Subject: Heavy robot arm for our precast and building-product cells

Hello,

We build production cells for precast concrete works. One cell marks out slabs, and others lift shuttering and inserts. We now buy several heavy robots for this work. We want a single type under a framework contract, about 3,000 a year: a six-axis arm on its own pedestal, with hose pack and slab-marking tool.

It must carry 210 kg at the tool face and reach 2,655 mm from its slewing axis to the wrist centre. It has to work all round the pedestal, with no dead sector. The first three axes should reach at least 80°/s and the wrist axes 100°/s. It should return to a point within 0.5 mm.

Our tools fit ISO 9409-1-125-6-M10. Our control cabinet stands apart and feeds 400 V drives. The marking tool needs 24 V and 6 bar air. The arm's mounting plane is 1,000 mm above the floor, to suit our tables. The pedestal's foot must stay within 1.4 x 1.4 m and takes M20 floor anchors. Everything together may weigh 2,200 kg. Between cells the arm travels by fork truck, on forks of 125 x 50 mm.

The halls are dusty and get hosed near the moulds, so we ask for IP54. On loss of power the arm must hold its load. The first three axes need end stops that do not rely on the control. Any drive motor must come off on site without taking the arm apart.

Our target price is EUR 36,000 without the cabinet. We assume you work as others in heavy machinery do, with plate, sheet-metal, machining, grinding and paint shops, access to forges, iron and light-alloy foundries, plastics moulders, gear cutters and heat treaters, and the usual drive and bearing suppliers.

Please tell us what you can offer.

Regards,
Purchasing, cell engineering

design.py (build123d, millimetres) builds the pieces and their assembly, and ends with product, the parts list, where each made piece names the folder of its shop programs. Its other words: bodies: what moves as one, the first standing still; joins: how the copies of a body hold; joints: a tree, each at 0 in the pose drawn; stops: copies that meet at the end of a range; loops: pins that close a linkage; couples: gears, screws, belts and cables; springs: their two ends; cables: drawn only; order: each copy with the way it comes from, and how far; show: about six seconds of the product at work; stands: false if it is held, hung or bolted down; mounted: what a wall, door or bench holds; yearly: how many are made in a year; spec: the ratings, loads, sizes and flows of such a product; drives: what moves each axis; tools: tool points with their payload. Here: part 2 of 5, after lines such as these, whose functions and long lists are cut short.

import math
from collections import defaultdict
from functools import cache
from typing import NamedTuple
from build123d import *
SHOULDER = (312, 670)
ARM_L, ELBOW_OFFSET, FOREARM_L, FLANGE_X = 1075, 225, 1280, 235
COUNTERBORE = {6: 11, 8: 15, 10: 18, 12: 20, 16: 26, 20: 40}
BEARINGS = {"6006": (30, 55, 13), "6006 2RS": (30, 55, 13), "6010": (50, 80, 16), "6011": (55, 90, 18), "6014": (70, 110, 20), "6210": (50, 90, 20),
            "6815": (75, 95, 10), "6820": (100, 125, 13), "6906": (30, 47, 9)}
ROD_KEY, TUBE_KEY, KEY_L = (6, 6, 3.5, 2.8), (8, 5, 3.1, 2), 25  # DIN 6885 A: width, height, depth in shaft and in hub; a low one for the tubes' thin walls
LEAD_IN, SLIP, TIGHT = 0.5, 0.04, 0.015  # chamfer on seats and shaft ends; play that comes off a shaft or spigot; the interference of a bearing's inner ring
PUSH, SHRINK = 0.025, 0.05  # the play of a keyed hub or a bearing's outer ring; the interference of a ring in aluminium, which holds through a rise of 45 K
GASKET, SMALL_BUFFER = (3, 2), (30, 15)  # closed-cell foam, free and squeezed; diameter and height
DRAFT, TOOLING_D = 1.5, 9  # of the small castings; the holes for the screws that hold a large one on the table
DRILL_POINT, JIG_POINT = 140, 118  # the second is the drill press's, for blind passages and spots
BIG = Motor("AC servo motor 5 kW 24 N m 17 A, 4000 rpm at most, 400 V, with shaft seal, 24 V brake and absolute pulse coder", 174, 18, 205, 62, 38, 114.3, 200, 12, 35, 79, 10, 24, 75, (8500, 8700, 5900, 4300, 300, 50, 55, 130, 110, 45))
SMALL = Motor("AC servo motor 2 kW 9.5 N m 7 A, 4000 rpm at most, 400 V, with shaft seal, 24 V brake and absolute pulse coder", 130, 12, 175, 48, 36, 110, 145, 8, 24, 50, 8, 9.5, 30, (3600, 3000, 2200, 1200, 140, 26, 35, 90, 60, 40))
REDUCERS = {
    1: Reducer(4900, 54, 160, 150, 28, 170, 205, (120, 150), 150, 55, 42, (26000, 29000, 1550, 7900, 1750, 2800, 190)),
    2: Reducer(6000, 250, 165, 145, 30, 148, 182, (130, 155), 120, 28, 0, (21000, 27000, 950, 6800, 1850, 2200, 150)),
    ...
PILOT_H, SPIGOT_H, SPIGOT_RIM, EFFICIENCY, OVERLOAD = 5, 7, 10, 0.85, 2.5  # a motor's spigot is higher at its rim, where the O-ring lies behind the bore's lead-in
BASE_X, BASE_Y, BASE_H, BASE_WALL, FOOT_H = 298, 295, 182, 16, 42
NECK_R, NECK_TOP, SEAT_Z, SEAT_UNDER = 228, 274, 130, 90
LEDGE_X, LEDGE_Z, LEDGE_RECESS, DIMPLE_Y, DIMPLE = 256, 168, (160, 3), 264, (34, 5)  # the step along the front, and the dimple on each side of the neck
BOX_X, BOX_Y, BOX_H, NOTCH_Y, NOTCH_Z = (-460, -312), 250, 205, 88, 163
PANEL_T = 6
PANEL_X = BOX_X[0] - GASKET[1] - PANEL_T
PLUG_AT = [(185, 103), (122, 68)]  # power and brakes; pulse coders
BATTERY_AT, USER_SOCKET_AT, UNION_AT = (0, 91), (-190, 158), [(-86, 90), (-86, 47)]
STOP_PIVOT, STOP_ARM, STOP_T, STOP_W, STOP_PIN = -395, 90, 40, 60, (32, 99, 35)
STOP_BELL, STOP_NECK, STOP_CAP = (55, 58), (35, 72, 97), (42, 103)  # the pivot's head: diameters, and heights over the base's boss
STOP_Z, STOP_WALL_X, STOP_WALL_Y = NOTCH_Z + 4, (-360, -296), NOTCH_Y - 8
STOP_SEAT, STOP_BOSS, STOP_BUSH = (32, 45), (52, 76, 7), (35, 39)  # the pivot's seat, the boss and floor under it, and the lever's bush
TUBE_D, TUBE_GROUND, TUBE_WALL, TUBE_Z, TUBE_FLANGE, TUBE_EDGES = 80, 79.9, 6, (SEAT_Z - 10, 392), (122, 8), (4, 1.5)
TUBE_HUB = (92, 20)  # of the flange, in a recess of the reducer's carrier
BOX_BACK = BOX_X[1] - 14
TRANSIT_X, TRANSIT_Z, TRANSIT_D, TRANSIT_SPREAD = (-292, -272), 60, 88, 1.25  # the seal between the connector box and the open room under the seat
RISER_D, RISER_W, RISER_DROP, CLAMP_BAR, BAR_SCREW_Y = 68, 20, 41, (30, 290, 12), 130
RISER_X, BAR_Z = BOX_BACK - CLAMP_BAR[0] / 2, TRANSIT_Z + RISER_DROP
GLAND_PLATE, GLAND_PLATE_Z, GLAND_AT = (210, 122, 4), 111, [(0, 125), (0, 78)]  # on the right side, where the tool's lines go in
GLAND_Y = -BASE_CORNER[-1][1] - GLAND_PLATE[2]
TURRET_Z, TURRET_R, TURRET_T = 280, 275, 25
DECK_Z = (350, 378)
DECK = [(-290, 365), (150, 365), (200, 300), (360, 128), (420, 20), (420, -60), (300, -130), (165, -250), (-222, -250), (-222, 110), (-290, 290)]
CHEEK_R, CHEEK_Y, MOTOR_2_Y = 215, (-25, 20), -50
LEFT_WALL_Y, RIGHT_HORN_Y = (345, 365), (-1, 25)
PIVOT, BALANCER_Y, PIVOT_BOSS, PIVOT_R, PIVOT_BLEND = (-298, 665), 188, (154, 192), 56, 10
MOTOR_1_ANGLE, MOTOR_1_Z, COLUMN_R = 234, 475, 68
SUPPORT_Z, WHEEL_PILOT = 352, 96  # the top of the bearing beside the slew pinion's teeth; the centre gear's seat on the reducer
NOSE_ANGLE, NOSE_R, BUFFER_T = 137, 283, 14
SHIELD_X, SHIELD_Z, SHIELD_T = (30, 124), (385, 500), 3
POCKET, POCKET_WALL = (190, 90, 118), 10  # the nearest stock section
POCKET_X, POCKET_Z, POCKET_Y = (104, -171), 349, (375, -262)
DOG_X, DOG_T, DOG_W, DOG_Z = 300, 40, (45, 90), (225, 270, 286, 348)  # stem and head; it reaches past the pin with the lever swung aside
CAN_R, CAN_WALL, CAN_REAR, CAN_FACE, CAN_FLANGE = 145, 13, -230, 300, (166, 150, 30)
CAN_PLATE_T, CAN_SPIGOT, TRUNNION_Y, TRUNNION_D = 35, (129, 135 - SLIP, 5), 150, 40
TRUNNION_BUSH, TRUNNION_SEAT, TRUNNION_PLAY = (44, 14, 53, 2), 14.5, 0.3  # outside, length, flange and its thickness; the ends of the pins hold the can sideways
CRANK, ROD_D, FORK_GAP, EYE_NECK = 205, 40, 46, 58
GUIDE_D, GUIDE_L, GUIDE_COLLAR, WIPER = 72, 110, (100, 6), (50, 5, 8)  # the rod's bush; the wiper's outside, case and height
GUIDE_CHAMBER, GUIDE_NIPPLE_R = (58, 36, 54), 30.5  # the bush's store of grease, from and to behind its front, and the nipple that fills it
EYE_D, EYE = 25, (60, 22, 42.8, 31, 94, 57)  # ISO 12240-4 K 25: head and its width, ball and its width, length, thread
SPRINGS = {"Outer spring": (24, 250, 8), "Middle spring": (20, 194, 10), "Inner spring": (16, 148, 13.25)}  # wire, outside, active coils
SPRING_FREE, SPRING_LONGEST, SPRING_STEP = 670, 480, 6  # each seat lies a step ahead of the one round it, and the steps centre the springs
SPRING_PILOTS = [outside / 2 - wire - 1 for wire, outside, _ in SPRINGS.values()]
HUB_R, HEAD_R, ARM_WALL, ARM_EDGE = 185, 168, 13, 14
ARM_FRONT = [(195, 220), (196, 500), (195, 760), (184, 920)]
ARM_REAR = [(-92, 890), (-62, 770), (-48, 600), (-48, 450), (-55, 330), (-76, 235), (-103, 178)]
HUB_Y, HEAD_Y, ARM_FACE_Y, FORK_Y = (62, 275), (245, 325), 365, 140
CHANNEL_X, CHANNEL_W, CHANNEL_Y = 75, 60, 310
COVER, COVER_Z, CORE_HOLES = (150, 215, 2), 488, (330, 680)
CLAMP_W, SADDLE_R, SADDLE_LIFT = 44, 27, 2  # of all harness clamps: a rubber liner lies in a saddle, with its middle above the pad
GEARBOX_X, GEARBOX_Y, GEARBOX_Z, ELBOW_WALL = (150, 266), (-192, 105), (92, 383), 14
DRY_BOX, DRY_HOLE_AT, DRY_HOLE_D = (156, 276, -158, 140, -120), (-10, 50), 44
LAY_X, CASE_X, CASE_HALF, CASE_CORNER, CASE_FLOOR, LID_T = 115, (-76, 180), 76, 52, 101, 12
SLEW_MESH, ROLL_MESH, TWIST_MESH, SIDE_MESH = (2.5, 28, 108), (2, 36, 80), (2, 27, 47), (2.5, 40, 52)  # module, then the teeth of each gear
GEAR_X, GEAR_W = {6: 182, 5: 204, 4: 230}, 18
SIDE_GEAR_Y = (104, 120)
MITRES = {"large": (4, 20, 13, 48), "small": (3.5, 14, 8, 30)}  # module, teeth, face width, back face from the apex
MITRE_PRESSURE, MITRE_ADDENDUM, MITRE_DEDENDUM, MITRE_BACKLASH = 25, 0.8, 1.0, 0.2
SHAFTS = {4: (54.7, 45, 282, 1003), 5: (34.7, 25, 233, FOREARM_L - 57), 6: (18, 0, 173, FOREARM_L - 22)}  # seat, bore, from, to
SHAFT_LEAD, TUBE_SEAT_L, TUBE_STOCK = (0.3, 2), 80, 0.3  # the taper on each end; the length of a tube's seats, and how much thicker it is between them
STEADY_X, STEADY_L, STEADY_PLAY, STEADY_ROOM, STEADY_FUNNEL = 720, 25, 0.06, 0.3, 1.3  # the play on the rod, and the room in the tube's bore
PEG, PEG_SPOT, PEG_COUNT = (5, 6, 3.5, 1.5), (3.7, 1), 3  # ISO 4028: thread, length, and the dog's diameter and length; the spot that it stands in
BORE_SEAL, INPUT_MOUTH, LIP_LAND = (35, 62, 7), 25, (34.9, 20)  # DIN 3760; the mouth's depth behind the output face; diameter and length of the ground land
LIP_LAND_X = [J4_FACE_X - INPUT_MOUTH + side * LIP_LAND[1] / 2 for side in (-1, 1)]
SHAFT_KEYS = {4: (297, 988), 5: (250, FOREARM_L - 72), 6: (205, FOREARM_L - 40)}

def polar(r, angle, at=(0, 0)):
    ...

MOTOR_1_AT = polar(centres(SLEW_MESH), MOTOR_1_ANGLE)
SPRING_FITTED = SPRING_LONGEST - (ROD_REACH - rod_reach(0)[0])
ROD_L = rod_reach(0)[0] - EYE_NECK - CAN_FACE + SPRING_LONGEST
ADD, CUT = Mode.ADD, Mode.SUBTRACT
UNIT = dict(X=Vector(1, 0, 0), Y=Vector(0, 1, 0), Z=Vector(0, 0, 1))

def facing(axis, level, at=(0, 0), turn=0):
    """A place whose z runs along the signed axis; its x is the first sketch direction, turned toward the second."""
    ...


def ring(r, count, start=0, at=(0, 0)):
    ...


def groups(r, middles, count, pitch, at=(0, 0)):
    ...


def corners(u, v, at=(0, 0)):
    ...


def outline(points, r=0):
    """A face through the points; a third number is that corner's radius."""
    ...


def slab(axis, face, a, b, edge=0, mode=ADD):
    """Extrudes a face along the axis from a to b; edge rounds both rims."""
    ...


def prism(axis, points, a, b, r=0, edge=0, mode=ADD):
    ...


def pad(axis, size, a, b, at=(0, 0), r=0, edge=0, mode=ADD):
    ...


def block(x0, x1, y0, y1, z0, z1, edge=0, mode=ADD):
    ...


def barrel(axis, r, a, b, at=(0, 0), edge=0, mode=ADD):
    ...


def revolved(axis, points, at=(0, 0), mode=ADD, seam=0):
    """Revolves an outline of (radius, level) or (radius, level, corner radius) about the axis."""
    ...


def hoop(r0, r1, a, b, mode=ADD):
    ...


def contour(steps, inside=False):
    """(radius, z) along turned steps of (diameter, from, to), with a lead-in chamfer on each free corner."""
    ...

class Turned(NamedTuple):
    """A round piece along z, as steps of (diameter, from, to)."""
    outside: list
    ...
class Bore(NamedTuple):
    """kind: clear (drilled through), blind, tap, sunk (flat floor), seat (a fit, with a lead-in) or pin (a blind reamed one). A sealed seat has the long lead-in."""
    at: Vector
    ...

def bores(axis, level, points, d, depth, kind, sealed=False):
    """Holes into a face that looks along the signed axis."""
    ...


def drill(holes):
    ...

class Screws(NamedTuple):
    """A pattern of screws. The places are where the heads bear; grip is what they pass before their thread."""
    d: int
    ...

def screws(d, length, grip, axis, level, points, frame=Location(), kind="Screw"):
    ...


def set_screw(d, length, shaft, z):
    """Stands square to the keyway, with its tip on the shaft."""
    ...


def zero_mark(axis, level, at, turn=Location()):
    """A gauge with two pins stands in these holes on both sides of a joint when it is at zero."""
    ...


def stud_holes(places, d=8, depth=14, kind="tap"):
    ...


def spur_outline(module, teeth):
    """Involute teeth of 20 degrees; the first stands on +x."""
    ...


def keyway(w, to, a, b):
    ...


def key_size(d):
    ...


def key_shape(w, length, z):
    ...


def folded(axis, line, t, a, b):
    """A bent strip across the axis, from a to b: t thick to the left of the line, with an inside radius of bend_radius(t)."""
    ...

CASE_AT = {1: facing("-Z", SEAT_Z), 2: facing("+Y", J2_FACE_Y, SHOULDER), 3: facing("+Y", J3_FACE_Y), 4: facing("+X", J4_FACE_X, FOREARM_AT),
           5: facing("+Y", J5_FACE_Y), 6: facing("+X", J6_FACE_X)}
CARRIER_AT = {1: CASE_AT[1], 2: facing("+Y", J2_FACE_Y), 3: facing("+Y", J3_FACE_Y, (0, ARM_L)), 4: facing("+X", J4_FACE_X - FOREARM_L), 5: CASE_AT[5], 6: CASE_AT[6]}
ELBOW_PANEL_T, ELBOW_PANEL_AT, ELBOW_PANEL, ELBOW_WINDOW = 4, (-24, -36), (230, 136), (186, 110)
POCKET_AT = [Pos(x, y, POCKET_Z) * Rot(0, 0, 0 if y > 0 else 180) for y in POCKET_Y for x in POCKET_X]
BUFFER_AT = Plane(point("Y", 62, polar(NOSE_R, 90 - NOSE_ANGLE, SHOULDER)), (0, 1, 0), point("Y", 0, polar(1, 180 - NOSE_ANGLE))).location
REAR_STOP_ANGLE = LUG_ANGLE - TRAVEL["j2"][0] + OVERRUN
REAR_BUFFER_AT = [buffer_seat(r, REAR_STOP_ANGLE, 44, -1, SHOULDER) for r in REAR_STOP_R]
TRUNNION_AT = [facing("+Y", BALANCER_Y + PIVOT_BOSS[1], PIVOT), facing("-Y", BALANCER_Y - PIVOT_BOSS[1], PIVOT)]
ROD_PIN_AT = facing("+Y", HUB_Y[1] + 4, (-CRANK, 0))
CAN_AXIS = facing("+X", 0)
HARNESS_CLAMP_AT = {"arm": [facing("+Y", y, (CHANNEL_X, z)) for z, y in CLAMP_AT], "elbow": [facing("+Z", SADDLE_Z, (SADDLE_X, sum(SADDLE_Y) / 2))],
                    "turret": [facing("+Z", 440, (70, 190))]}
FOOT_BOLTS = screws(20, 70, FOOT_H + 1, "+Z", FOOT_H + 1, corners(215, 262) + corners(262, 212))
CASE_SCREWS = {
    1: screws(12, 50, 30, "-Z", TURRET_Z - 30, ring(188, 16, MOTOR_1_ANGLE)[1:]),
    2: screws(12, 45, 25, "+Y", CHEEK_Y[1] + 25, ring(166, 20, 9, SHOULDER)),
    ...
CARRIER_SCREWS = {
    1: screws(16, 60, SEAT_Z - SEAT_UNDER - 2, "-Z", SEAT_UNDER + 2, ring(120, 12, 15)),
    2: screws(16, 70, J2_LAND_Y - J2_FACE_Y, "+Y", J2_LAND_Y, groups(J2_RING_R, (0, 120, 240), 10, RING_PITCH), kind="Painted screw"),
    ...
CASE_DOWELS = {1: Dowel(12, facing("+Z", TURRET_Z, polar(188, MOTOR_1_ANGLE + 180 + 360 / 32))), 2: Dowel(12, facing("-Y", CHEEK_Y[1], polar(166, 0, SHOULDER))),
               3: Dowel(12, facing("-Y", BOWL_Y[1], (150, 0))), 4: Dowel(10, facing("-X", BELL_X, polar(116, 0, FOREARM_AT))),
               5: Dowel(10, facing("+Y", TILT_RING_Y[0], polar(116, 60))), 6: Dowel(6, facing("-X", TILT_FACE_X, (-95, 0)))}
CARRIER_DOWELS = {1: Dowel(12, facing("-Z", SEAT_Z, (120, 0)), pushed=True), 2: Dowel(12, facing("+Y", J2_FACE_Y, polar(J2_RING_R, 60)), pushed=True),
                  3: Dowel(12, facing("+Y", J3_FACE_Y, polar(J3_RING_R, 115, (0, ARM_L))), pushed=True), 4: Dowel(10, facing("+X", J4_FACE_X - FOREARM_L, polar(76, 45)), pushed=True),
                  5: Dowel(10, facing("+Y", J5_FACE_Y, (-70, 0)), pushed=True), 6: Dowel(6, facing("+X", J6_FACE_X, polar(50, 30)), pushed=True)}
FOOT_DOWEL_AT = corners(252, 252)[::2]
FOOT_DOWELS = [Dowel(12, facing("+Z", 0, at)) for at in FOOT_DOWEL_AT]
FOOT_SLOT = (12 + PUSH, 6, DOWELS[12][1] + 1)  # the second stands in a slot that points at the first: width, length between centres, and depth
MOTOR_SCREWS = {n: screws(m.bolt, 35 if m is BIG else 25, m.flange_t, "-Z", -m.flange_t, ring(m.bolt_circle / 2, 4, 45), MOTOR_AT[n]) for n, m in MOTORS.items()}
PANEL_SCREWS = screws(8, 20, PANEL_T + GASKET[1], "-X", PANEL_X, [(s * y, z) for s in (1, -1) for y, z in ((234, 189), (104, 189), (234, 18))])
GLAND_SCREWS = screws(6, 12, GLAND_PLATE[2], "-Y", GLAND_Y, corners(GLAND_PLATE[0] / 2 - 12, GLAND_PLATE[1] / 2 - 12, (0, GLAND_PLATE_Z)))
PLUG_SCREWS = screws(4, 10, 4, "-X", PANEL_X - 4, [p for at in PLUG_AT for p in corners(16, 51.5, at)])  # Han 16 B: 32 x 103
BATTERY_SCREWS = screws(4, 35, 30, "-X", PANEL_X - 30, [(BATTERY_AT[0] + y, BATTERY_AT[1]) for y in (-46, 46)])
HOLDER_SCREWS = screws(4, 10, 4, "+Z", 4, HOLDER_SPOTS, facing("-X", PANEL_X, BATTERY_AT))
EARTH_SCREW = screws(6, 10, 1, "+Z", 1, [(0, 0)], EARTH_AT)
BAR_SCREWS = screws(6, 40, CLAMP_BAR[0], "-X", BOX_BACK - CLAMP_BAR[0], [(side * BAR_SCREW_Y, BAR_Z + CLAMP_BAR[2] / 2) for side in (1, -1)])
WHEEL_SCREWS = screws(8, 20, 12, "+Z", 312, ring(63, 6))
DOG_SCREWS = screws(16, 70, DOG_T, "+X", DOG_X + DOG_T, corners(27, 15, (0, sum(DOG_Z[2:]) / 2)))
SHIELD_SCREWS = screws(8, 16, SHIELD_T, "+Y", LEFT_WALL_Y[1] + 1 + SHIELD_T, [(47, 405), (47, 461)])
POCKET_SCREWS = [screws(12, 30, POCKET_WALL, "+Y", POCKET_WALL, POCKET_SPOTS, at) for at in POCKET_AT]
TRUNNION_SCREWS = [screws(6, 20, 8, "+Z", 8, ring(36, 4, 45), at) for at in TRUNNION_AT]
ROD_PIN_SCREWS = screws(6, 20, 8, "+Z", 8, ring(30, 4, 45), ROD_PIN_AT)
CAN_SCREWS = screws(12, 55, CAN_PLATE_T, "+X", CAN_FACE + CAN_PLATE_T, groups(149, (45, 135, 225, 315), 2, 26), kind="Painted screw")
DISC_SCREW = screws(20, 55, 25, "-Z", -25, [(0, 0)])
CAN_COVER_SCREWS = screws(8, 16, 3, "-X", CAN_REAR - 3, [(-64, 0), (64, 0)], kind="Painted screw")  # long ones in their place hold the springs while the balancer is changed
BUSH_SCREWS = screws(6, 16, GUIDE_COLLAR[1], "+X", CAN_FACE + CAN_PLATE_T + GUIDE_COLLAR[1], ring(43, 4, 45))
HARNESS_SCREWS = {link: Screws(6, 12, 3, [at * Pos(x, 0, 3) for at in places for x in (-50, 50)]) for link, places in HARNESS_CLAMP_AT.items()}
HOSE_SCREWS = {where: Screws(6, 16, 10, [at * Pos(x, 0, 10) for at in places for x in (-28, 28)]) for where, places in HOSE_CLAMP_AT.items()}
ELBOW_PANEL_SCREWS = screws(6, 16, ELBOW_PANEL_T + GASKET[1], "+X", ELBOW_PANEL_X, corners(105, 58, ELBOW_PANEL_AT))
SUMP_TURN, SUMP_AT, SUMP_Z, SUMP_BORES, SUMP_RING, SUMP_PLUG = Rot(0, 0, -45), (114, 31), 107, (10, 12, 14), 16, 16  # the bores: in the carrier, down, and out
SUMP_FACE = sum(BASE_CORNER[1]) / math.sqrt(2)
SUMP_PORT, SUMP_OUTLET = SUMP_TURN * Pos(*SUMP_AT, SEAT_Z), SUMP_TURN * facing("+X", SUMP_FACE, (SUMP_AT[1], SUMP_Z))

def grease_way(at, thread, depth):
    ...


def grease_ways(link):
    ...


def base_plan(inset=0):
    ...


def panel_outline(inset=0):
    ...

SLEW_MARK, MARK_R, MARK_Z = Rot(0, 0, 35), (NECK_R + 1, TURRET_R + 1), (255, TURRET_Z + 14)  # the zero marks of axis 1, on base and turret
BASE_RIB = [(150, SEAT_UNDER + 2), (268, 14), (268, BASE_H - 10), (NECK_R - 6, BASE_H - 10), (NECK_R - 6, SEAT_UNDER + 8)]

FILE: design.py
@cache
def base_casting():
    with BuildPart() as part:
        slab("Z", base_plan(), 6, BASE_H, edge=5)
        prism("Z", [(s * x, t * y) for s, t, way in ((1, 1, 1), (-1, 1, -1), (-1, -1, 1), (1, -1, -1)) for x, y in [(BASE_X - 2, BASE_Y - 40), (BASE_X - 40, BASE_Y)][::way]], 4, FOOT_H, r=12, edge=3)
        for s, t in corners(1, 1):
            prism("Z", [(s * x, t * y) for x, y in ((286, 176), (286, 250), (250, 286), (178, 286), (178, 256), (256, 176))], 0, 5, r=6)
        prism("X", [(y, max(z, 3)) for y, z in panel_outline()], *BOX_X, r=8)
        block(*STOP_WALL_X, -NOTCH_Y - 10, NOTCH_Y + 10, NOTCH_Z - 2, BOX_H)  # upright walls for the stop lever to meet
        pad("Z", (200, 2 * STOP_WALL_Y), NOTCH_Z, BOX_H, (-350, 0), r=20, mode=CUT)
        revolved("Z", [(0, BASE_H - 20), (NECK_R + 16, BASE_H - 20), (NECK_R + 16, BASE_H), (NECK_R + 3, BASE_H + 8, 10), (NECK_R + 2, 222), (NECK_R, 226), (NECK_R - 2, NECK_TOP, 3), (0, NECK_TOP)], seam=180)
        add(SLEW_MARK * Solid.make_box(8, 16, 14, Plane((MARK_R[0] - 8, -8, MARK_Z[0] - 7))))
        block(BASE_X - 10, BASE_X + 1, -25, 25, -1, 70, mode=CUT)
        prism("Y", [(LEDGE_X - 4, BASE_H + 1), (LEDGE_X, LEDGE_Z, 4), (BASE_X + 1, LEDGE_Z), (BASE_X + 1, BASE_H + 1)], -BASE_Y, BASE_Y, mode=CUT)
        block(LEDGE_X + 6, BASE_X + 1, -LEDGE_RECESS[0] / 2, LEDGE_RECESS[0] / 2, LEDGE_Z - LEDGE_RECESS[1], LEDGE_Z, mode=CUT)
        for side in (1, -1):
            revolved("Z", [(0, BASE_H - DIMPLE[1]), (DIMPLE[0] / 2 - 2, BASE_H - DIMPLE[1], 3), (DIMPLE[0] / 2, BASE_H), (0, BASE_H)], (0, side * DIMPLE_Y), CUT)
        with BuildPart(mode=CUT):  # the room under the seat and in the connector box
            slab("Z", Face(outline([(s * x, t * y) for s, t, way in ((1, 1, 1), (-1, 1, -1), (-1, -1, 1), (1, -1, -1))
                                    for x, y in [(BASE_X - 26, 149), (215, 149), (134, 230), (118, 274)][::way]], 14).outer_wire()), -1, BASE_H - BASE_WALL)
            pad("Z", (70, 2 * NOTCH_Y + 20), NOTCH_Z - BASE_WALL, BASE_H, (-262, 0), mode=CUT)
            block(LEDGE_X - BASE_WALL, BASE_X, -BASE_Y, BASE_Y, LEDGE_Z - BASE_WALL, BASE_H, mode=CUT)
            revolved("Z", [(0, SEAT_UNDER), (NECK_R, SEAT_UNDER, 12), (NECK_R, BASE_H), (0, BASE_H)], mode=CUT, seam=180)
            prism("X", panel_outline(28), BOX_X[0] - 1, BOX_BACK, r=10)
            prism("X", [(y, z) for y, z in corners(BOX_Y - 30, 60, (0, 72))], BOX_X[0] - 1, BOX_BACK, r=8)
            prism("X", corners(110, 58, (0, 71)), BOX_X[1] - 30, TRANSIT_X[0], r=20)
            barrel("X", TRANSIT_D / 2, TRANSIT_X[0] - 1, TRANSIT_X[1] + 1, (0, TRANSIT_Z))
            pad("Y", (GLAND_PLATE[0] - 70, GLAND_PLATE[1] - 24), GLAND_Y, -260, (0, GLAND_PLATE_Z), r=16)
        barrel("Z", 36, NOTCH_Z - BASE_WALL, STOP_Z, (STOP_PIVOT, 0))
        pad("Z", STOP_BOSS[:2], STOP_Z - STOP_SEAT[1] - STOP_BOSS[2], NOTCH_Z - BASE_WALL, (STOP_PIVOT, 0), r=24)
        add(SUMP_OUTLET * Solid.make_cylinder(SUMP_PLUG, SUMP_FACE - NECK_R + BASE_WALL, Plane((0, 0, -BASE_WALL / 2), z_dir=(0, 0, -1))))  # carries the grease passage to the wall
        for angle in [45 + 90 * k + side for k in range(4) for side in (-9, 9)]:  # ribs from the seat's floor to the feet
            add(Rot(0, 0, angle) * Solid.extrude(Plane.XZ.offset(-BASE_WALL / 2) * outline(BASE_RIB), (0, -BASE_WALL, 0)))
        revolved("Z", [(0, SEAT_Z), (152, SEAT_Z), (156, SEAT_Z - 6), (NECK_R - BASE_WALL, SEAT_Z - 6, 10), (NECK_R - BASE_WALL, NECK_TOP + 1), (0, NECK_TOP + 1)], mode=CUT, seam=180)
        barrel("Z", 66, SEAT_UNDER - 1, SEAT_Z, mode=CUT)
    return part.part


BASE_DRAINS = bores("+Z", SEAT_Z - 6, ring(190, 8, 22.5), TOOLING_D, SEAT_Z - 5 - SEAT_UNDER, "clear")
BASE_STUDS = BAR_SCREWS.tapped() + EARTH_SCREW.tapped()  # for the harness's clamp and the earth lug
SUMP_HOLES = (stud_holes([SUMP_PORT], SUMP_BORES[1], SEAT_Z - SUMP_Z, "blind") + stud_holes([SUMP_OUTLET], SUMP_PLUG, SUMP_PLUG + 4)
              + stud_holes([SUMP_OUTLET], SUMP_BORES[2], SUMP_FACE - SUMP_AT[0] + 4, "blind"))
FOOT_SLOT_ENDS = [polar(way * FOOT_SLOT[1] / 2, 45, FOOT_DOWEL_AT[1]) for way in (-1, 1)]
BASE_HOLES = (BASE_DRAINS + BASE_STUDS + bores("+Z", SEAT_Z, [(0, 0)], REDUCERS[1].pilot, PILOT_H + 1, "seat") + CARRIER_SCREWS[1].clear(sunk=2) + PANEL_SCREWS.tapped()
              + FOOT_BOLTS.holes(Location(), 1, COUNTERBORE[20], 2, "sunk") + FOOT_BOLTS.clear(start=3) + bores("+Z", STOP_Z, [(STOP_PIVOT, 0)], *STOP_SEAT, "seat")
              + CARRIER_DOWELS[1].slot(CARRIER_AT[1]) + FOOT_DOWELS[0].loose() + GLAND_SCREWS.tapped() + zero_mark("+X", MARK_R[0], (0, MARK_Z[0]), SLEW_MARK))


def make_base():
    with BuildPart() as part:
        add(base_casting())
        drill(BASE_HOLES + SUMP_HOLES)
        for width, depth, taper in ((FOOT_SLOT[0], FOOT_SLOT[2], 0), (FOOT_SLOT[0] + 2 * LEAD_IN, LEAD_IN, 45)):
            with BuildSketch():
                SlotCenterPoint(FOOT_DOWEL_AT[1], FOOT_SLOT_ENDS[0], width)
            extrude(amount=depth, taper=taper, mode=CUT)
    return part.part


CLAMP_BAR_HOLES = BAR_SCREWS.clear() + bores("-Z", BAR_Z, [(RISER_X, 0)], 8, CLAMP_BAR[2] + 3, "tap")


def make_clamp_bar():
    with BuildPart() as part:
        pad("Z", CLAMP_BAR[:2], BAR_Z, BAR_Z + CLAMP_BAR[2], (RISER_X, 0))
        drill(CLAMP_BAR_HOLES)
    return part.part


PANEL_THREADS = [h for s in (PLUG_SCREWS, BATTERY_SCREWS, HOLDER_SCREWS) for h in s.tapped(depth=PANEL_T + 2)]
PANEL_HOLES = bores("-X", PANEL_X, UNION_AT, 13, PANEL_T, "clear") + bores("-X", PANEL_X, [USER_SOCKET_AT], 26, PANEL_T, "clear")


def make_connector_plate():
    with BuildPart() as part:
        x = PANEL_X, PANEL_X + PANEL_T
        prism("X", [(y, max(z, 4)) for y, z in panel_outline()], *x, r=8)
        for at in PLUG_AT:
            pad("X", (35, 86), *x, at, r=3, mode=CUT)
        pad("X", (77, 77), *x, BATTERY_AT, r=3, mode=CUT)
        drill(PANEL_SCREWS.clear() + PANEL_HOLES + PANEL_THREADS)
    return part.part


GASKETS = {  # the face that each lies on, and the way it looks; outline, window and screws
    "Box gasket": (BOX_X[0], -1, [(y, max(z, 4), 8) for y, z in panel_outline()], [(y, 12 if z < 30 else z, 10) for y, z in panel_outline(28)], PANEL_SCREWS),
    "Elbow gasket": (DRY_BOX[1], 1, *[[(*p, r) for p in corners(w / 2, h / 2, ELBOW_PANEL_AT)] for (w, h), r in ((ELBOW_PANEL, 8), (ELBOW_WINDOW, 16))], ELBOW_PANEL_SCREWS),
}


def make_gasket(name):
    level, way, rim, window, pattern = GASKETS[name]
    with BuildPart() as part:
        x = sorted((level, level + way * GASKET[0]))
        prism("X", rim, *x)
        prism("X", window, *x, mode=CUT)
        drill(pattern.clear())
    return part.part


def make_gland_plate():
    with BuildPart() as part:
        pad("Y", GLAND_PLATE[:2], GLAND_Y, GLAND_Y + GLAND_PLATE[2], (0, GLAND_PLATE_Z), r=6)
        drill(GLAND_SCREWS.clear() + bores("-Y", GLAND_Y, GLAND_AT, 20.5, GLAND_PLATE[2], "clear"))
    return part.part


STOP_LEVER_HOLES = bores("+Z", STOP_T, [(0, 0)], STOP_BUSH[1], STOP_T, "seat") + bores("+Z", STOP_T, [(STOP_ARM, 0)], STOP_PIN[0], STOP_T, "seat")


def make_stop_lever():
    """Swings aside before the turret's dog, so that axis 1 has its whole turn, and then meets the base."""
    with BuildPart() as part:
        with BuildSketch():
            with Locations((STOP_ARM / 2, 0)):
                SlotCenterToCenter(STOP_ARM, STOP_W)
        extrude(amount=STOP_T)
        drill(STOP_LEVER_HOLES)
    return part.part


def make_stop_dog():
    with BuildPart() as part:
        half = [(w / 2, z) for w, z in zip((DOG_W[0], *DOG_W, DOG_W[1]), DOG_Z)]
        prism("X", half + [(-y, z) for y, z in half[::-1]], DOG_X, DOG_X + DOG_T, r=5)
        drill(DOG_SCREWS.clear())
    return part.part


STOP_PIN_SHAPE = Turned([(STOP_PIN[0] + 0.07, 0.5, STOP_T), (STOP_PIN[2], STOP_T, STOP_PIN[1])])
STOP_PIVOT_LINE = (contour([(STOP_SEAT[0] + 0.05, 1 - STOP_SEAT[1], 0), (STOP_BUSH[0] - SLIP, 0, STOP_T + 0.5), (STOP_BELL[0], STOP_T + 0.5, STOP_BELL[1])])[:-2]
                   + [(STOP_BELL[0] / 2, STOP_BELL[1]), (STOP_CAP[0] / 2, STOP_NECK[1]), (STOP_CAP[0] / 2, STOP_CAP[1] - LEAD_IN), (STOP_CAP[0] / 2 - LEAD_IN, STOP_CAP[1])])


def make_stop_pivot():
    with BuildPart() as part:
        revolved("Z", [(0, STOP_PIVOT_LINE[0][1]), *STOP_PIVOT_LINE, (0, STOP_CAP[1])])
        hoop(STOP_NECK[0] / 2, STOP_CAP[0], *STOP_NECK[1:], CUT)
    return part.part


TUBE_FACE = SEAT_Z - PILOT_H
TUBE_FLANGE_SHAPE = Turned([(TUBE_FLANGE[0], TUBE_FACE - TUBE_FLANGE[1], TUBE_FACE), (TUBE_HUB[0] - SLIP, TUBE_FACE, TUBE_FACE + TUBE_HUB[1])],
                           [(76, TUBE_FACE - TUBE_FLANGE[1], TUBE_Z[0]), (TUBE_GROUND - 0.05, TUBE_Z[0], TUBE_FACE + TUBE_HUB[1])])  # the tube is pressed in


def make_cable_tube():
    """Ground to h11 for the lip seal, with its mouths rounded for the harness."""
    (low, high), (mouth, rim), inner, outer = TUBE_Z, TUBE_EDGES, TUBE_D / 2 - TUBE_WALL, TUBE_GROUND / 2
    with BuildPart() as part:
        revolved("Z", [(inner, low, mouth), (outer, low), (outer, high, rim), (inner, high, mouth)])
    return part.part


def make_round(shape, holes=()):
    with BuildPart() as part:
        shape.revolve()
        drill(holes)
    return part.part


# ---------------------------------------------------------------- spur gears
class Gear(NamedTuple):
    """A turned blank with teeth between two levels; seats are the bores that are ground, as the journals are; keyway: width, and depth from the axis."""
    blank: Turned
    module: float
    teeth: int
    face: tuple
    seats: tuple
    keyway: tuple = ()
    holes: list = []
    grub: Screws = None


def gear(mesh, which, face, before, after, inside, seats, keyed=(), holes=(), grub=None):
    module, teeth = mesh[0], mesh[which]
    outside = [*before, (module * (teeth + 2), *face), *after]
    if grub:
        hub, shaft = next(d for d, a, b in outside if a < grub[2] < b), next(d for d, a, b in inside if a < grub[2] < b)
        holes, grub = bores("+Y", hub / 2, [(0, grub[2])], grub[0], (hub - shaft) / 2 + 3, "tap"), set_screw(grub[0], grub[1], shaft, grub[2])
    return Gear(Turned(outside, inside), module, teeth, face, seats, keyed, list(holes), grub)


def motor_pinion(motor, mesh, start, width, hub):
    """Built in its motor's frame, on the keyed shaft."""
    end, bore = start + width, motor.shaft_l - 2
    inside = [(motor.shaft, 8, bore), (motor.shaft + 8, bore, end)] if end > bore + 4 else [(motor.shaft, 8, end)]
    return gear(mesh, 1, (start, end), [(hub, 8, start)], [], inside, (motor.shaft,), (motor.key_w, motor.shaft / 2 + 3.3), grub=(8, 10, 18))


def keyed(d):
    return key_size(d)[0], d / 2 + key_size(d)[3]


def span(n):
    return GEAR_X[n], GEAR_X[n] + GEAR_W


def side_gear(which):
    y0, y1 = SIDE_GEAR_Y
    return gear(SIDE_MESH, which, SIDE_GEAR_Y, [(30 + TIGHT, 86, CASE_FLOOR), (36, CASE_FLOOR, y0)], [], [(18, 86, y1)], (18,), keyed(18))

ROLL_D, TILT_D, SUPPORT = SHAFTS[4][0], SHAFTS[5][0], MOTOR_1_Z - SUPPORT_Z
GEARS = {
    "Slew pinion": gear(SLEW_MESH, 1, (SUPPORT + 24, SUPPORT + 54), [(52, 8, SUPPORT), (55 + TIGHT, SUPPORT, SUPPORT + 18), (62, SUPPORT + 18, SUPPORT + 24)], [],
                        [(BIG.shaft, 8, BIG.shaft_l), (43, BIG.shaft_l, SUPPORT + 54)], (BIG.shaft,), (BIG.key_w, BIG.shaft / 2 + 3.3), grub=(8, 10, 18)),
    "Centre gear": gear(SLEW_MESH, 2, (300, 312), [], [(108, 312, 332), (100 + TIGHT, 332, 345)], [(WHEEL_PILOT, 300, 306), (86, 306, 345)], (WHEEL_PILOT,), holes=WHEEL_SCREWS.clear()),
    "Roll pinion": motor_pinion(SMALL, ROLL_MESH, GEAR_X[4] - GEARBOX_X[0], GEAR_W, 44),
    "Tilt pinion": motor_pinion(SMALL, ROLL_MESH, GEAR_X[5] - GEARBOX_X[0], GEAR_W, 44),
    "Twist pinion": motor_pinion(SMALL, TWIST_MESH, GEAR_X[6] - GEARBOX_X[0], GEAR_W, 44),
    "Roll wheel": gear(ROLL_MESH, 2, span(4), [], [(92, 248, 262), (80, 262, 274), (70 + TIGHT, 274, 312)], [(80 + PUSH, 230, 246), (62, 246, 272), (ROLL_D, 272, 312)], (80 + PUSH, ROLL_D), keyed(ROLL_D), grub=(6, 8, 303)),
    "Tilt wheel": gear(ROLL_MESH, 2, span(5), [], [(58, 222, 230), (50 + TIGHT, 230, 266)], [(55 + PUSH, 204, 217), (41, 217, 232), (TILT_D, 232, 266)], (55 + PUSH, TILT_D), keyed(TILT_D), grub=(6, 8, 257)),
    "Twist wheel": gear(TWIST_MESH, 2, span(6), [(34, 173, 182)], [(36, 200, 204), (30 + TIGHT, 204, 230)], [(18, 173, 230)], (18,), keyed(18), grub=(5, 8, 177.5)),
    "Cross gear": side_gear(2),
    "Lay gear": side_gear(1),
}


def make_gear(name):
    g = GEARS[name]
    with BuildPart() as part:
        root = g.module * (g.teeth - 2.5) / 2
        slab("Z", Face(spur_outline(g.module, g.teeth).outer_wire(), [Wire.make_circle(root - 2)]), *g.face)
        revolved("Z", [(min(r, root - 1) if g.face[0] <= z <= g.face[1] else r, z) for r, z in g.blank.outline() if r < root or z in g.face], seam=45)
        if g.keyway:
            keyway(*g.keyway, g.blank.inside[0][1], g.blank.inside[-1][2])
        drill(g.holes)
    return part.part


# ---------------------------------------------------------------- mitre gears; the apex is the origin
def mitre_point(size, height, toe=False):
    """(radius, z) on the back cone, or on the toe, at a height over the pitch cone."""
    module, teeth, face, back = MITRES[size]
    r = module * teeth / 2
    share = 1 - face / (r * math.sqrt(2)) * toe
    return (r + height * module / math.sqrt(2)) * share, (r - height * module / math.sqrt(2)) * share


def mitre_flank(size, z):
    """Root, middle and tip of a gap's involute flank, where its rays from the apex cross the level z."""
    module, teeth = MITRES[size][:2]
    pitch, pressure, points = module * teeth / math.sqrt(2), math.radians(MITRE_PRESSURE), []
    for height in (-MITRE_DEDENDUM, 0, MITRE_ADDENDUM + 0.1):
        roll = math.acos(min(1, pitch * math.cos(pressure) / (pitch + height * module)))
        half = (math.pi * module / 2 + MITRE_BACKLASH) / (2 * pitch) - math.tan(pressure) + pressure + math.tan(roll) - roll
        r, level = mitre_point(size, height)
        points.append(polar(r * z / level, math.degrees(half * math.sqrt(2))))
    return points


MITRE_HUBS = {"large": Turned([(58, 48, 54), (50 + TIGHT, 54, 88)], [(47 + PUSH, 33, 50), (41, 50, 56), (TILT_D, 56, 88)]), "small": Turned([(36, 30, 41), (30 + TIGHT, 41, 54)], [(18, 21, 54)])}
MITRE_GRUBS = {"large": set_screw(6, 8, TILT_D, 81), "small": set_screw(5, 8, 18, 35.5)}
MITRE_HOLES = {"large": bores("+Y", 25, [(0, 81)], 6, 10.5, "tap"), "small": bores("+Y", 18, [(0, 35.5)], 5, 12, "tap")}


def mitre_blank(size):
    """The outer and the inner line of the turned blank, both from the toe to the hub's end."""
    hub, (back, heel) = MITRE_HUBS[size], (MITRES[size][3], mitre_point(size, 0))
    toe, web = mitre_point(size, MITRE_ADDENDUM, True), hub.inside[0][1]
    outer = [toe, mitre_point(size, MITRE_ADDENDUM), (sum(heel) - back, back), (hub.outside[0][0] / 2, back)] + contour(hub.outside)[2:]
    return outer, [toe, (sum(toe) - web, web)] + contour(hub.inside, True)


def make_mitre(size):
    teeth, back = MITRES[size][1], MITRES[size][3]
    outer, inner = mitre_blank(size)

    def gap(z):
        left = [(x, y, z) for x, y in mitre_flank(size, z)]
        right = [(x, -y, z) for x, y, z in left]
        top = [(x * 1.1, y * 1.1, z) for x, y, z in (left[-1], right[-1])]
        return Wire([Edge.make_three_point_arc(*left), Edge.make_line(left[-1], top[0]), Edge.make_line(*top), Edge.make_line(top[1], right[-1]),
                     Edge.make_three_point_arc(*right[::-1]), Edge.make_line(right[0], left[0])])

    with BuildPart() as part:
        revolved("Z", outer + inner[:0:-1], seam=180 / teeth)
        with PolarLocations(0, teeth):
            add(Solid.make_loft([gap(outer[0][1] - 2), gap(back - 0.5)], ruled=True), mode=CUT)
        keyway(*keyed(MITRE_HUBS[size].inside[-1][0]), inner[1][1] - 1, outer[-1][1])
        drill(MITRE_HOLES[size])
    return part.part


# ---------------------------------------------------------------- shafts
def keyseat(d, z):
    w, _, depth, _ = key_size(d)
    slab("X", key_shape(w, KEY_L, z), d / 2 - depth, d, mode=CUT)


def shaft_line(n):
    """(radius, z) along its outside."""
    (d, bore, start, end), (drop, run) = SHAFTS[n], SHAFT_LEAD
    r, raw, a, b = (d - PUSH) / 2, (d + TUBE_STOCK) / 2, start + TUBE_SEAT_L, end - TUBE_SEAT_L
    return [(r - drop, start), (r, start + run), *[(r, a), (raw, a), (raw, b), (r, b)] * bool(bore), (r, end - run), (r - drop, end)]


STEADY_BORE, STEADY_D = SHAFTS[6][0] - PUSH + STEADY_PLAY, SHAFTS[5][1] - STEADY_ROOM
# Three screws, set to one depth with 0.5 N m, centre the bush and clamp it. Their dogs bear in spots drilled in it
PEG_TURNS = [Rot(0, 0, k * 360 / PEG_COUNT) for k in range(PEG_COUNT)]
PEG_TIP = STEADY_D / 2 - PEG_SPOT[1] - (PEG_SPOT[0] - PEG[2]) / 2 / math.tan(math.radians(JIG_POINT / 2))
PEG_AT = [turn * facing("+Y", PEG_TIP + PEG[1], (0, STEADY_X)) for turn in PEG_TURNS]
STEADY_HOLES = stud_holes([turn * facing("+Y", (TILT_D + TUBE_STOCK) / 2, (0, STEADY_X)) for turn in PEG_TURNS], PEG[0], 7.5)
PEG_HOLES = stud_holes([turn * facing("+Y", STEADY_D / 2) for turn in PEG_TURNS], *PEG_SPOT, "blind")


def steady_blank(stock=0, flat=0.2):
    """As it is pressed, with stock for sizing the bore. Each chamfer ends in a flat, which the punch needs."""
    inner, outer, end = STEADY_BORE / 2, STEADY_D / 2, STEADY_L / 2
    half = [(inner - stock, end - STEADY_FUNNEL), (inner + flat, end - STEADY_FUNNEL), (inner + flat + STEADY_FUNNEL, end),
            (outer - flat - LEAD_IN, end), (outer - flat, end - LEAD_IN), (outer, end - LEAD_IN)]
    with BuildPart() as part:
        revolved("Z", half + [(r, -z) for r, z in half[::-1]])
    return part.part


def make_steady_bush():
    with BuildPart() as part:
        add(steady_blank())
        drill(PEG_HOLES)
    return part.part


def make_drive_shaft(n):
    d, bore, start, end = SHAFTS[n]
    with BuildPart() as part:
        revolved("Z", [(bore / 2, start), *shaft_line(n), (bore / 2, end)], seam=180)
        for z in SHAFT_KEYS[n]:
            keyseat(d, z)
        if n == 5:
            hoop(LIP_LAND[0] / 2, d, *LIP_LAND_X, CUT)
            drill(STEADY_HOLES)
    return part.part


CROSS_SHAFT, CROSS_KEYS = Turned([(18 - PUSH, 22, 54), (24, 54, 86), (18 - PUSH, 86, SIDE_GEAR_Y[1] - 0.5)]), (39.5, 102)
CROSS_HOLES = bores("+Z", SIDE_GEAR_Y[1] - 0.5, [(0, 0)], 6, 12, "tap")


def make_cross_shaft():
    with BuildPart() as part:
        CROSS_SHAFT.revolve()
        for z in CROSS_KEYS:
            keyseat(18, z)
        drill(CROSS_HOLES)
    return part.part


# ---------------------------------------------------------------- turret
@cache
def turret_casting():
    top = TURRET_Z + TURRET_T
    with BuildPart() as part:
        revolved("Z", [(0, TURRET_Z), (210, TURRET_Z), (213, TURRET_Z + 3), (TURRET_R, TURRET_Z + 3, 3), (TURRET_R, top, 4), (212, top + 12, 14), (200, DECK_Z[0] + 8), (0, DECK_Z[0] + 8)], seam=200)
        add(SLEW_MARK * Solid.make_box(8, 16, 14, Plane((MARK_R[1] - 8, -8, MARK_Z[1] - 7))))
        prism("Z", DECK, *DECK_Z, r=16, edge=5)
        for x in (-60, 60):  # ribs under the deck
            prism("X", [(170, top - 5), (255, top - 5), (350, DECK_Z[0] + 2), (170, DECK_Z[0] + 2)], x - 9, x + 9)
        for y in (-110, 0, 110):
            prism("Y", [(-150, top - 5), (-235, top - 5), (-214, DECK_Z[0] + 2), (-150, DECK_Z[0] + 2)], y - 9, y + 9)
        prism("Y", [(170, top - 8), (270, top - 8), (400, DECK_Z[0] + 4), (170, DECK_Z[0] + 4)], -68, -48)
        block(240, DOG_X, -50, 46, TURRET_Z + 4, DECK_Z[0] + 4)
        # the cheek that carries axis 2, with the nose for its buffer
        revolved("Y", [(0, CHEEK_Y[1]), (CHEEK_R, CHEEK_Y[1]), (CHEEK_R, CHEEK_Y[0], 12), (130, MOTOR_2_Y + 4), (0, MOTOR_2_Y + 4)], SHOULDER, seam=270)
        pad("Y", (184, 184), MOTOR_2_Y, CHEEK_Y[0], SHOULDER, r=18)
        nose = [polar(r, 90 - NOSE_ANGLE, SHOULDER) for r in (NOSE_R - 43, NOSE_R + 45)]
        prism("Y", [(135, DECK_Z[0] + 8), (405, DECK_Z[0] + 8), nose[1], (505, 600), (312, 620), (130, 600), (175, 480, 120)], CHEEK_Y[0] + 2, CHEEK_Y[1] - 4, r=6, edge=4)
        prism("Y", [(330, DECK_Z[0] + 6), (400, DECK_Z[0] + 6), nose[1], nose[0], (440, 440, 60)], CHEEK_Y[0] + 8, 100, r=5, edge=3)
        for x in (215, 385):
            prism("X", [(-10, DECK_Z[0] + 10), (-58 if x > 300 else -150, DECK_Z[0] + 10), (-34, 540), (-10, 540)], x - 10, x + 10)
        face = [polar(SMALL_BUFFER[1], REAR_STOP_ANGLE + 90, polar(r, REAR_STOP_ANGLE, SHOULDER)) for r in (196, 284)]
        prism("Y", face + [polar(284, 134, SHOULDER), polar(200, 146, SHOULDER)], MOTOR_2_Y + 2, 59, r=8, edge=2)
        # the two horns for the balancer
        prism("Y", [(150, 660), (150, 800), (50, 826, 150), (-150, 808, 150), (-356, 690, 40), (-240, 500, 150), (-218, DECK_Z[0] + 10), (-140, DECK_Z[0] + 10), (-165, 600, 60), (-100, 690, 60)], *RIGHT_HORN_Y, edge=6)
        horn, wall = [(118, DECK_Z[0] + 2), (118, 470, 30), (85, 530, 30), (-285, 718, 40), (-352, 650, 40), (-268, 525, 60), (-288, 440, 80), (-288, DECK_Z[0] + 2)], LEFT_WALL_Y[1] + 1
        prism("Y", horn, LEFT_WALL_Y[0], wall, edge=5)
        with BuildPart():  # the blend from the left horn to its boss
            revolved("Y", [(0, wall - 6), (PIVOT_R + 3 * PIVOT_BLEND, wall - 6), (PIVOT_R + PIVOT_BLEND, wall + 1, 30), (PIVOT_R - 1, wall + PIVOT_BLEND), (0, wall + PIVOT_BLEND)], PIVOT, seam=135)
            slab("Y", Face(outline(horn).outer_wire().offset_2d(-1)), wall - 6, wall + PIVOT_BLEND, mode=Mode.INTERSECT)
        prism("X", [(262, DECK_Z[1] - 4), (350, DECK_Z[1] - 4), (350, 450), (338, 440)], -262, -242)
        for side in (1, -1):
            barrel("Y", PIVOT_R, *sorted(BALANCER_Y + side * y for y in PIVOT_BOSS), PIVOT, edge=3)
        for x in POCKET_X:
            pad("Y", (96, 52), POCKET_Y[0] - 32, POCKET_Y[0], (x, POCKET_Z), r=8)
            pad("Y", (96, 52), POCKET_Y[1], POCKET_Y[1] + 32, (x, POCKET_Z), r=8)
        for at, size in (((-130, 505), (80, 44)), ((-255, 405), (26, 70)), ((10, 440), (26, 70))):  # equipment pads
            pad("Y", size, LEFT_WALL_Y[1] - 4, LEFT_WALL_Y[1] + 5, at, r=8)
        # the seat of motor 1, and the saddle of the harness
        barrel("Z", COLUMN_R, DECK_Z[0] - 36, MOTOR_1_Z - 10, MOTOR_1_AT)
        pad("Z", (180, 180), MOTOR_1_Z - 28, MOTOR_1_Z, MOTOR_1_AT, r=14)
        saddle = HARNESS_CLAMP_AT["turret"][0].position
        pad("Z", (128, 46), DECK_Z[1] - 4, saddle.Z, (saddle.X, saddle.Y), r=6)
        barrel("Y", SADDLE_R, saddle.Y - 30, saddle.Y + 30, (saddle.X, saddle.Z + SADDLE_LIFT), mode=CUT)
        barrel("Y", REDUCERS[2].flange_r + 4, CHEEK_Y[1], CHEEK_Y[1] + 40, SHOULDER, mode=CUT)
        # gear rooms
        revolved("Z", [(0, TURRET_Z - 1), (145, TURRET_Z - 1), (145, 326, 8), (58, 326), (58, 340), (44, 340), (44, DECK_Z[1] + 1), (0, DECK_Z[1] + 1)], mode=CUT, seam=200)
        revolved("Z", [(0, 294), (42, 294, 3), (42, SUPPORT_Z - 4), (47.5, SUPPORT_Z + 14), (47.5, 440), (50, 450), (50, MOTOR_1_Z + 1), (0, MOTOR_1_Z + 1)], MOTOR_1_AT, mode=CUT)
        revolved("Y", [(0, CHEEK_Y[1] + 1), (135, CHEEK_Y[1] + 1), (135, -8, 10), (50, -20), (50, MOTOR_2_Y - 1), (0, MOTOR_2_Y - 1)], SHOULDER, mode=CUT, seam=270)
    return part.part


DECK_TOOLING = bores("+Z", DECK_Z[1], [(-180, 310), (110, 310), (330, 125), (310, -95), (215, -182), (-206, -205)], TOOLING_D, DECK_Z[1] - DECK_Z[0], "clear")
CHEEK_TOOLING = (bores("+Y", CHEEK_Y[1], [polar(198, a, SHOULDER) for a in (2.5, 47.5, 100)] + [(280, 420)], TOOLING_D, CHEEK_Y[1] - CHEEK_Y[0] + 8, "clear")
                 + bores("+Y", RIGHT_HORN_Y[1], [(-160, 740), (40, 760)], TOOLING_D, RIGHT_HORN_Y[1] - RIGHT_HORN_Y[0], "clear"))
SUPPORT_SEAT = bores("+Z", SUPPORT_Z + 8, [MOTOR_1_AT], BEARINGS["6011"][1] + PUSH, 28, "sunk")  # the cone of the core leads into it
DECK_STUD = Pos(*[(a + b) / 2 for a, b in zip(*DECK[-2:])], sum(DECK_Z) / 2) * Rot(0, 0, math.degrees(math.atan2(DECK[-2][0] - DECK[-1][0], DECK[-1][1] - DECK[-2][1]))) * facing("-X", 0)
MOTOR_2_SEAT = bores("-Y", MOTOR_2_Y, [SHOULDER], BIG.spigot, 32, "seat", sealed=True)  # through, so that it is cut together with the reducer's
TURRET_HOLES = DECK_TOOLING + CHEEK_TOOLING + grease_ways("turret") + SUPPORT_SEAT + MOTOR_2_SEAT + (
    bores("-Z", TURRET_Z, [(0, 0)], 2 * REDUCERS[1].body_r, 11, "seat", sealed=True) + bores("-Z", 326, [(0, 0)], BEARINGS["6820"][1] + PUSH, 19, "seat") + bores("-Z", 345, [(0, 0)], 110, 12, "seat")
    + bores("+Z", MOTOR_1_Z, [MOTOR_1_AT], BIG.spigot, SPIGOT_RIM + 1, "seat", sealed=True) + bores("+Y", CHEEK_Y[1], [SHOULDER], 2 * REDUCERS[2].body_r, 11, "seat", sealed=True)
    + [Bore(at.position, -at.z_axis.direction, TRUNNION_D, PIVOT_BOSS[1] - PIVOT_BOSS[0], "seat") for at in TRUNNION_AT]
    + bores("+Y", CHEEK_Y[1], groups(198, (10,), 11, 15, SHOULDER), 10, 16, "tap")  # for stops that narrow the travel
    + bores("+Y", LEFT_WALL_Y[1] + 5, [(-155, 505), (-105, 505), (-255, 385), (-255, 425), (10, 420), (10, 460)], 10, 14, "tap")
    + stud_holes([BUFFER_AT, DECK_STUD], 10, 18) + stud_holes(REAR_BUFFER_AT) + CASE_DOWELS[1].slot(CASE_AT[1]) + CASE_DOWELS[2].slot(CASE_AT[2])
    + zero_mark("+X", MARK_R[1], (0, MARK_Z[1]), SLEW_MARK) + zero_mark("+X", SHOULDER[0] + CHEEK_R, (8, SHOULDER[1]))
    + [h for s in (CASE_SCREWS[1], CASE_SCREWS[2], MOTOR_SCREWS[1], MOTOR_SCREWS[2], DOG_SCREWS, SHIELD_SCREWS, HARNESS_SCREWS["turret"], *POCKET_SCREWS, *TRUNNION_SCREWS) for h in s.tapped()])


def make_turret():
    with BuildPart() as part:
        add(turret_casting())
        drill(TURRET_HOLES)
    return part.part


def make_harness_shield():
    with BuildPart() as part:
        y = LEFT_WALL_Y[1] + 1
        folded("Z", [(SHIELD_X[0], y), (SHIELD_X[1], y), (SHIELD_X[1], y - 24)], SHIELD_T, *SHIELD_Z)
        drill(SHIELD_SCREWS.clear())
    return part.part


POCKET_SLOT = (88, 30)
POCKET_HOLES = POCKET_SCREWS[0].clear(POCKET_AT[0]) + HOSE_SCREWS["pockets"].tapped(POCKET_AT[0], POCKET_WALL + 3)[:2]


def make_fork_pocket():
    """A length of box section; the slot lets the key reach the three screws."""
    with BuildPart() as part:
        for inset, mode in ((0, ADD), (POCKET_WALL, CUT)):
            pad("X", (POCKET[0] - 2 * inset, POCKET[1] - 2 * inset), -POCKET[2] / 2, POCKET[2] / 2, (POCKET[0] / 2, 0), r=2 * POCKET_WALL - inset, mode=mode)
        with BuildSketch(Plane.XZ.offset(-POCKET[0])):
            SlotOverall(*POCKET_SLOT)
        extrude(amount=POCKET_WALL, mode=CUT)
        drill(POCKET_HOLES)
    return part.part


# ---------------------------------------------------------------- balancer
def can_flange():
    r, flat, _ = CAN_FLANGE
    return (Face(Wire.make_circle(r)) & outline(corners(flat, flat))).faces()[0]


@cache
def can_casting():
    inner = CAN_R - CAN_WALL
    with BuildPart() as part:
        revolved("X", [(0, CAN_REAR), (86, CAN_REAR), (88, CAN_REAR + 3), (CAN_R - 12, CAN_REAR + 6, 30), (CAN_R, CAN_REAR + 60, 150), (CAN_R, CAN_FACE - 60), (CAN_R + 4, CAN_FACE - 45), (CAN_R + 4, CAN_FACE - 5), (0, CAN_FACE - 5)], seam=270)
        slab("X", can_flange(), CAN_FACE - CAN_FLANGE[2], CAN_FACE)
        barrel("Y", 46, -TRUNNION_Y, TRUNNION_Y, edge=2)
        barrel("Y", 17, -95, 95, (-55, -128), edge=6)  # lifting lugs
        revolved("X", [(0, CAN_REAR - 1), (52, CAN_REAR - 1), (52, CAN_REAR + 18), (inner - 10, CAN_REAR + 20, 20), (inner, CAN_REAR + 65), (inner, CAN_FACE + 1), (0, CAN_FACE + 1)], mode=CUT, seam=270)
    return part.part


CAN_HOLES = (bores("+X", CAN_FACE, [(0, 0)], 270, 7, "seat") + CAN_SCREWS.tapped(depth=23) + CAN_COVER_SCREWS.tapped(depth=22)
             + [h for side in "+-" for h in bores(side + "Y", float(side + "1") * TRUNNION_Y, [(0, 0)], TRUNNION_BUSH[0], TRUNNION_SEAT, "seat")])


def make_balancer_can():
    with BuildPart() as part:
        add(can_casting())
        drill(CAN_HOLES)
    return part.part


@cache
def can_plate_casting():
    with BuildPart() as part:
        extrude(Plane.YZ.offset(CAN_FACE) * can_flange(), CAN_PLATE_T, UNIT["X"], taper=DRAFT)
        revolved("X", [(r, CAN_FACE - depth) for r, depth in ((CAN_SPIGOT[0] - 1, 0), (CAN_SPIGOT[0], CAN_SPIGOT[2]), (CAN_SPIGOT[1], CAN_SPIGOT[2]), (CAN_SPIGOT[1], 0))])
    return part.part


SPRING_SEATS = [(CAN_FACE + k * SPRING_STEP, outside / 2 + 1) for k, (_, outside, _) in enumerate(list(SPRINGS.values())[1:])]  # mouth and radius
CAN_PLATE_HOLES = bores("+X", CAN_FACE + CAN_PLATE_T, [(0, 0)], GUIDE_D, CAN_PLATE_T, "seat") + CAN_SCREWS.clear() + BUSH_SCREWS.tapped()


def make_can_plate():
    with BuildPart() as part:
        add(can_plate_casting())
        for mouth, r in SPRING_SEATS:
            barrel("X", r, mouth, mouth + SPRING_STEP, mode=CUT)
        drill(CAN_PLATE_HOLES)
    return part.part


def make_can_cover():
    with BuildPart() as part:
        barrel("X", 80, CAN_REAR - 3, CAN_REAR)
        drill(CAN_COVER_SCREWS.clear())
    return part.part


PLATE_FRONT = CAN_FACE + CAN_PLATE_T
GUIDE_BACK, GUIDE_FRONT = PLATE_FRONT - GUIDE_L, PLATE_FRONT + GUIDE_COLLAR[1]
GUIDE_BUSH = Turned([(GUIDE_D - SLIP, GUIDE_BACK, PLATE_FRONT), (GUIDE_COLLAR[0], PLATE_FRONT, GUIDE_FRONT)],
                    [(ROD_D + 0.06, GUIDE_BACK, GUIDE_FRONT - WIPER[1]), (WIPER[0], GUIDE_FRONT - WIPER[1], GUIDE_FRONT)])
GUIDE_GROOVE = (GUIDE_CHAMBER[0], GUIDE_FRONT - GUIDE_CHAMBER[2], GUIDE_FRONT - GUIDE_CHAMBER[1])
GUIDE_HOLES = BUSH_SCREWS.clear(CAN_AXIS) + [h for size in ((6, 8, "tap"), (5, GUIDE_CHAMBER[2] - 4, "blind")) for h in bores("+Z", GUIDE_FRONT, [(0, GUIDE_NIPPLE_R)], *size)]
ROD_TAPER = [(ROD_D / 2, ROD_L - SHAFT_LEAD[1]), (ROD_D / 2 - SHAFT_LEAD[0], ROD_L)]  # leads the bush and the wiper on
DISC_TOP = len(SPRINGS) * SPRING_STEP
DISC_HOLES = bores("+Z", DISC_TOP, [(0, 0)], ROD_D + 0.2, DISC_TOP, "sunk") + DISC_SCREW.clear()
ROD_HOLES = DISC_SCREW.tapped() + bores("+Z", ROD_L, [(0, 0)], 24, 46, "tap")
PIN_CAP, TRUNNION_L = 14, PIVOT_BOSS[1] - TRUNNION_Y + TRUNNION_SEAT - TRUNNION_PLAY
TRUNNION_PIN = Turned([(TRUNNION_D - SLIP, -TRUNNION_L, 0), (96, 0, PIN_CAP)])
PULLER_SCREWS = screws(6, 8, 0, "+Z", PIN_CAP, ring(16, 4, 45))  # they keep the threads for a puller clean
TRUNNION_HOLES = TRUNNION_SCREWS[0].clear(TRUNNION_AT[0], sunk=6) + PULLER_SCREWS.tapped() + grease_way(Pos(0, 0, PIN_CAP), 10, PIN_CAP + TRUNNION_L)
ROD_PIN = Turned([(EYE_D - SLIP, FORK_Y - HUB_Y[1], 0), (80, 0, PIN_CAP)])
ROD_PIN_HOLES = ROD_PIN_SCREWS.clear(ROD_PIN_AT, sunk=6)


def make_guide_bush():
    """Bears 1.9 kN at each end, 1.6 MPa on the shorter land. Every stroke draws the rod through the grease between them"""
    with BuildPart() as part:
        GUIDE_BUSH.revolve()
        barrel("Z", GUIDE_GROOVE[0] / 2, *GUIDE_GROOVE[1:], mode=CUT)
        drill(GUIDE_HOLES)
    return part.part


@cache
def disc_casting():
    with BuildPart() as part:
        steps = [p for k, r in enumerate(SPRING_PILOTS) for p in ((r, k * SPRING_STEP), (r - 1, (k + 1) * SPRING_STEP))]
        revolved("Z", [(0, -25), (60, -25), (123, -14), (125, 0), *steps, (0, DISC_TOP)])
    return part.part


def make_spring_disc():
    with BuildPart() as part:
        add(disc_casting())
        drill(DISC_HOLES)
    return part.part


def make_balancer_rod():
    """Hard shafting, tapped at both ends since it is longer than the lathe takes"""
    with BuildPart() as part:
        revolved("Z", [(0, 0), (ROD_D / 2, 0), *ROD_TAPER, (0, ROD_L)])
        drill(ROD_HOLES)
    return part.part


def make_spring(name):
    wire, outside, _ = SPRINGS[name]
    with BuildPart() as part:
        hoop(outside / 2 - wire, outside / 2, 0, SPRING_FITTED)
    return part.part


# ---------------------------------------------------------------- lower arm
def arm_side():
    """The outline in the plane of the arm: hub, bowed shank and head."""
    leave, land = polar(HEAD_R, 216, (0, ARM_L)), polar(HUB_R, 142)
    with BuildSketch() as side:
        with BuildLine():
            Spline((HUB_R, 0), *ARM_FRONT, (HEAD_R, ARM_L), tangents=((0, 1), (0, 1)))
            ThreePointArc((HEAD_R, ARM_L), (0, ARM_L + HEAD_R), leave)
            Spline(leave, *ARM_REAR, land, tangents=(polar(1, 306), polar(1, 232)))
            ThreePointArc(land, (0, -HUB_R), (HUB_R, 0))
        make_face()
    return side.face()

def arm_front(wall=0):
    """The outline across the arm: it steps outward from the hub to pass the elbow."""
    low, high, out = -HUB_R - 20, ARM_L + HEAD_R + 20, ARM_FACE_Y - wall
    with BuildSketch() as front:
        with BuildLine():
            Line((HUB_Y[1] - wall, low), (HUB_Y[1] - wall, 40))
            Spline((HUB_Y[1] - wall, 40), (310 - wall, 205), (out, 375), tangents=((0, 1), (0, 1)))
            Line((out, 375), (out, 690))
            Spline((out, 690), (350 - wall, 870), (HEAD_Y[1] - wall, ARM_L), (HEAD_Y[1] - 6 - wall, high), tangents=((0, 1), (0, 1)))
            Polyline((HEAD_Y[1] - 6 - wall, high), (180 + wall, high), (180 + wall, 860))
            Spline((180 + wall, 860), (170 + wall, 700), (130 + wall, 500), (85 + wall, 300), (HUB_Y[0] + wall, 100), tangents=((0, -1), (0, -1)))
            Polyline((HUB_Y[0] + wall, 100), (HUB_Y[0] + wall, low), (HUB_Y[1] - wall, low))
        make_face()
    return front.face()


@cache
def arm_room():
    """The hollow of the shank, with the two holes that carry its core"""
    with BuildPart() as part:
        left = [(x + ARM_WALL + 1, z) for x, z in ARM_REAR[1:]]
        right = [(x - ARM_WALL, z) for x, z in [(190, 140), *ARM_FRONT, (175, 990)]]
        with BuildSketch(Plane.XZ):
            with BuildLine():
                Spline(*right)
                Line(right[-1], (-85, 920))
                Spline((-85, 920), *left, (-112, 140))
                Line((-112, 140), right[0])
            make_face()
        extrude(amount=-400)
        slab("X", arm_front(ARM_WALL + 1), -300, 300, mode=Mode.INTERSECT)
        barrel("Y", 172, 0, 400, mode=CUT)
        barrel("Y", 244, 0, HEAD_Y[0] + ARM_WALL, (0, ARM_L), mode=CUT)
        barrel("Y", 160, 0, 400, (0, ARM_L), mode=CUT)
        pad("Z", (CHANNEL_W + 2 * ARM_WALL + 44, 120), 100, 900, (CHANNEL_X, CHANNEL_Y - ARM_WALL + 60), r=20, mode=CUT)
        for z in CORE_HOLES:
            barrel("Y", 32, 60, 220, (CHANNEL_X, z))
    return part.part
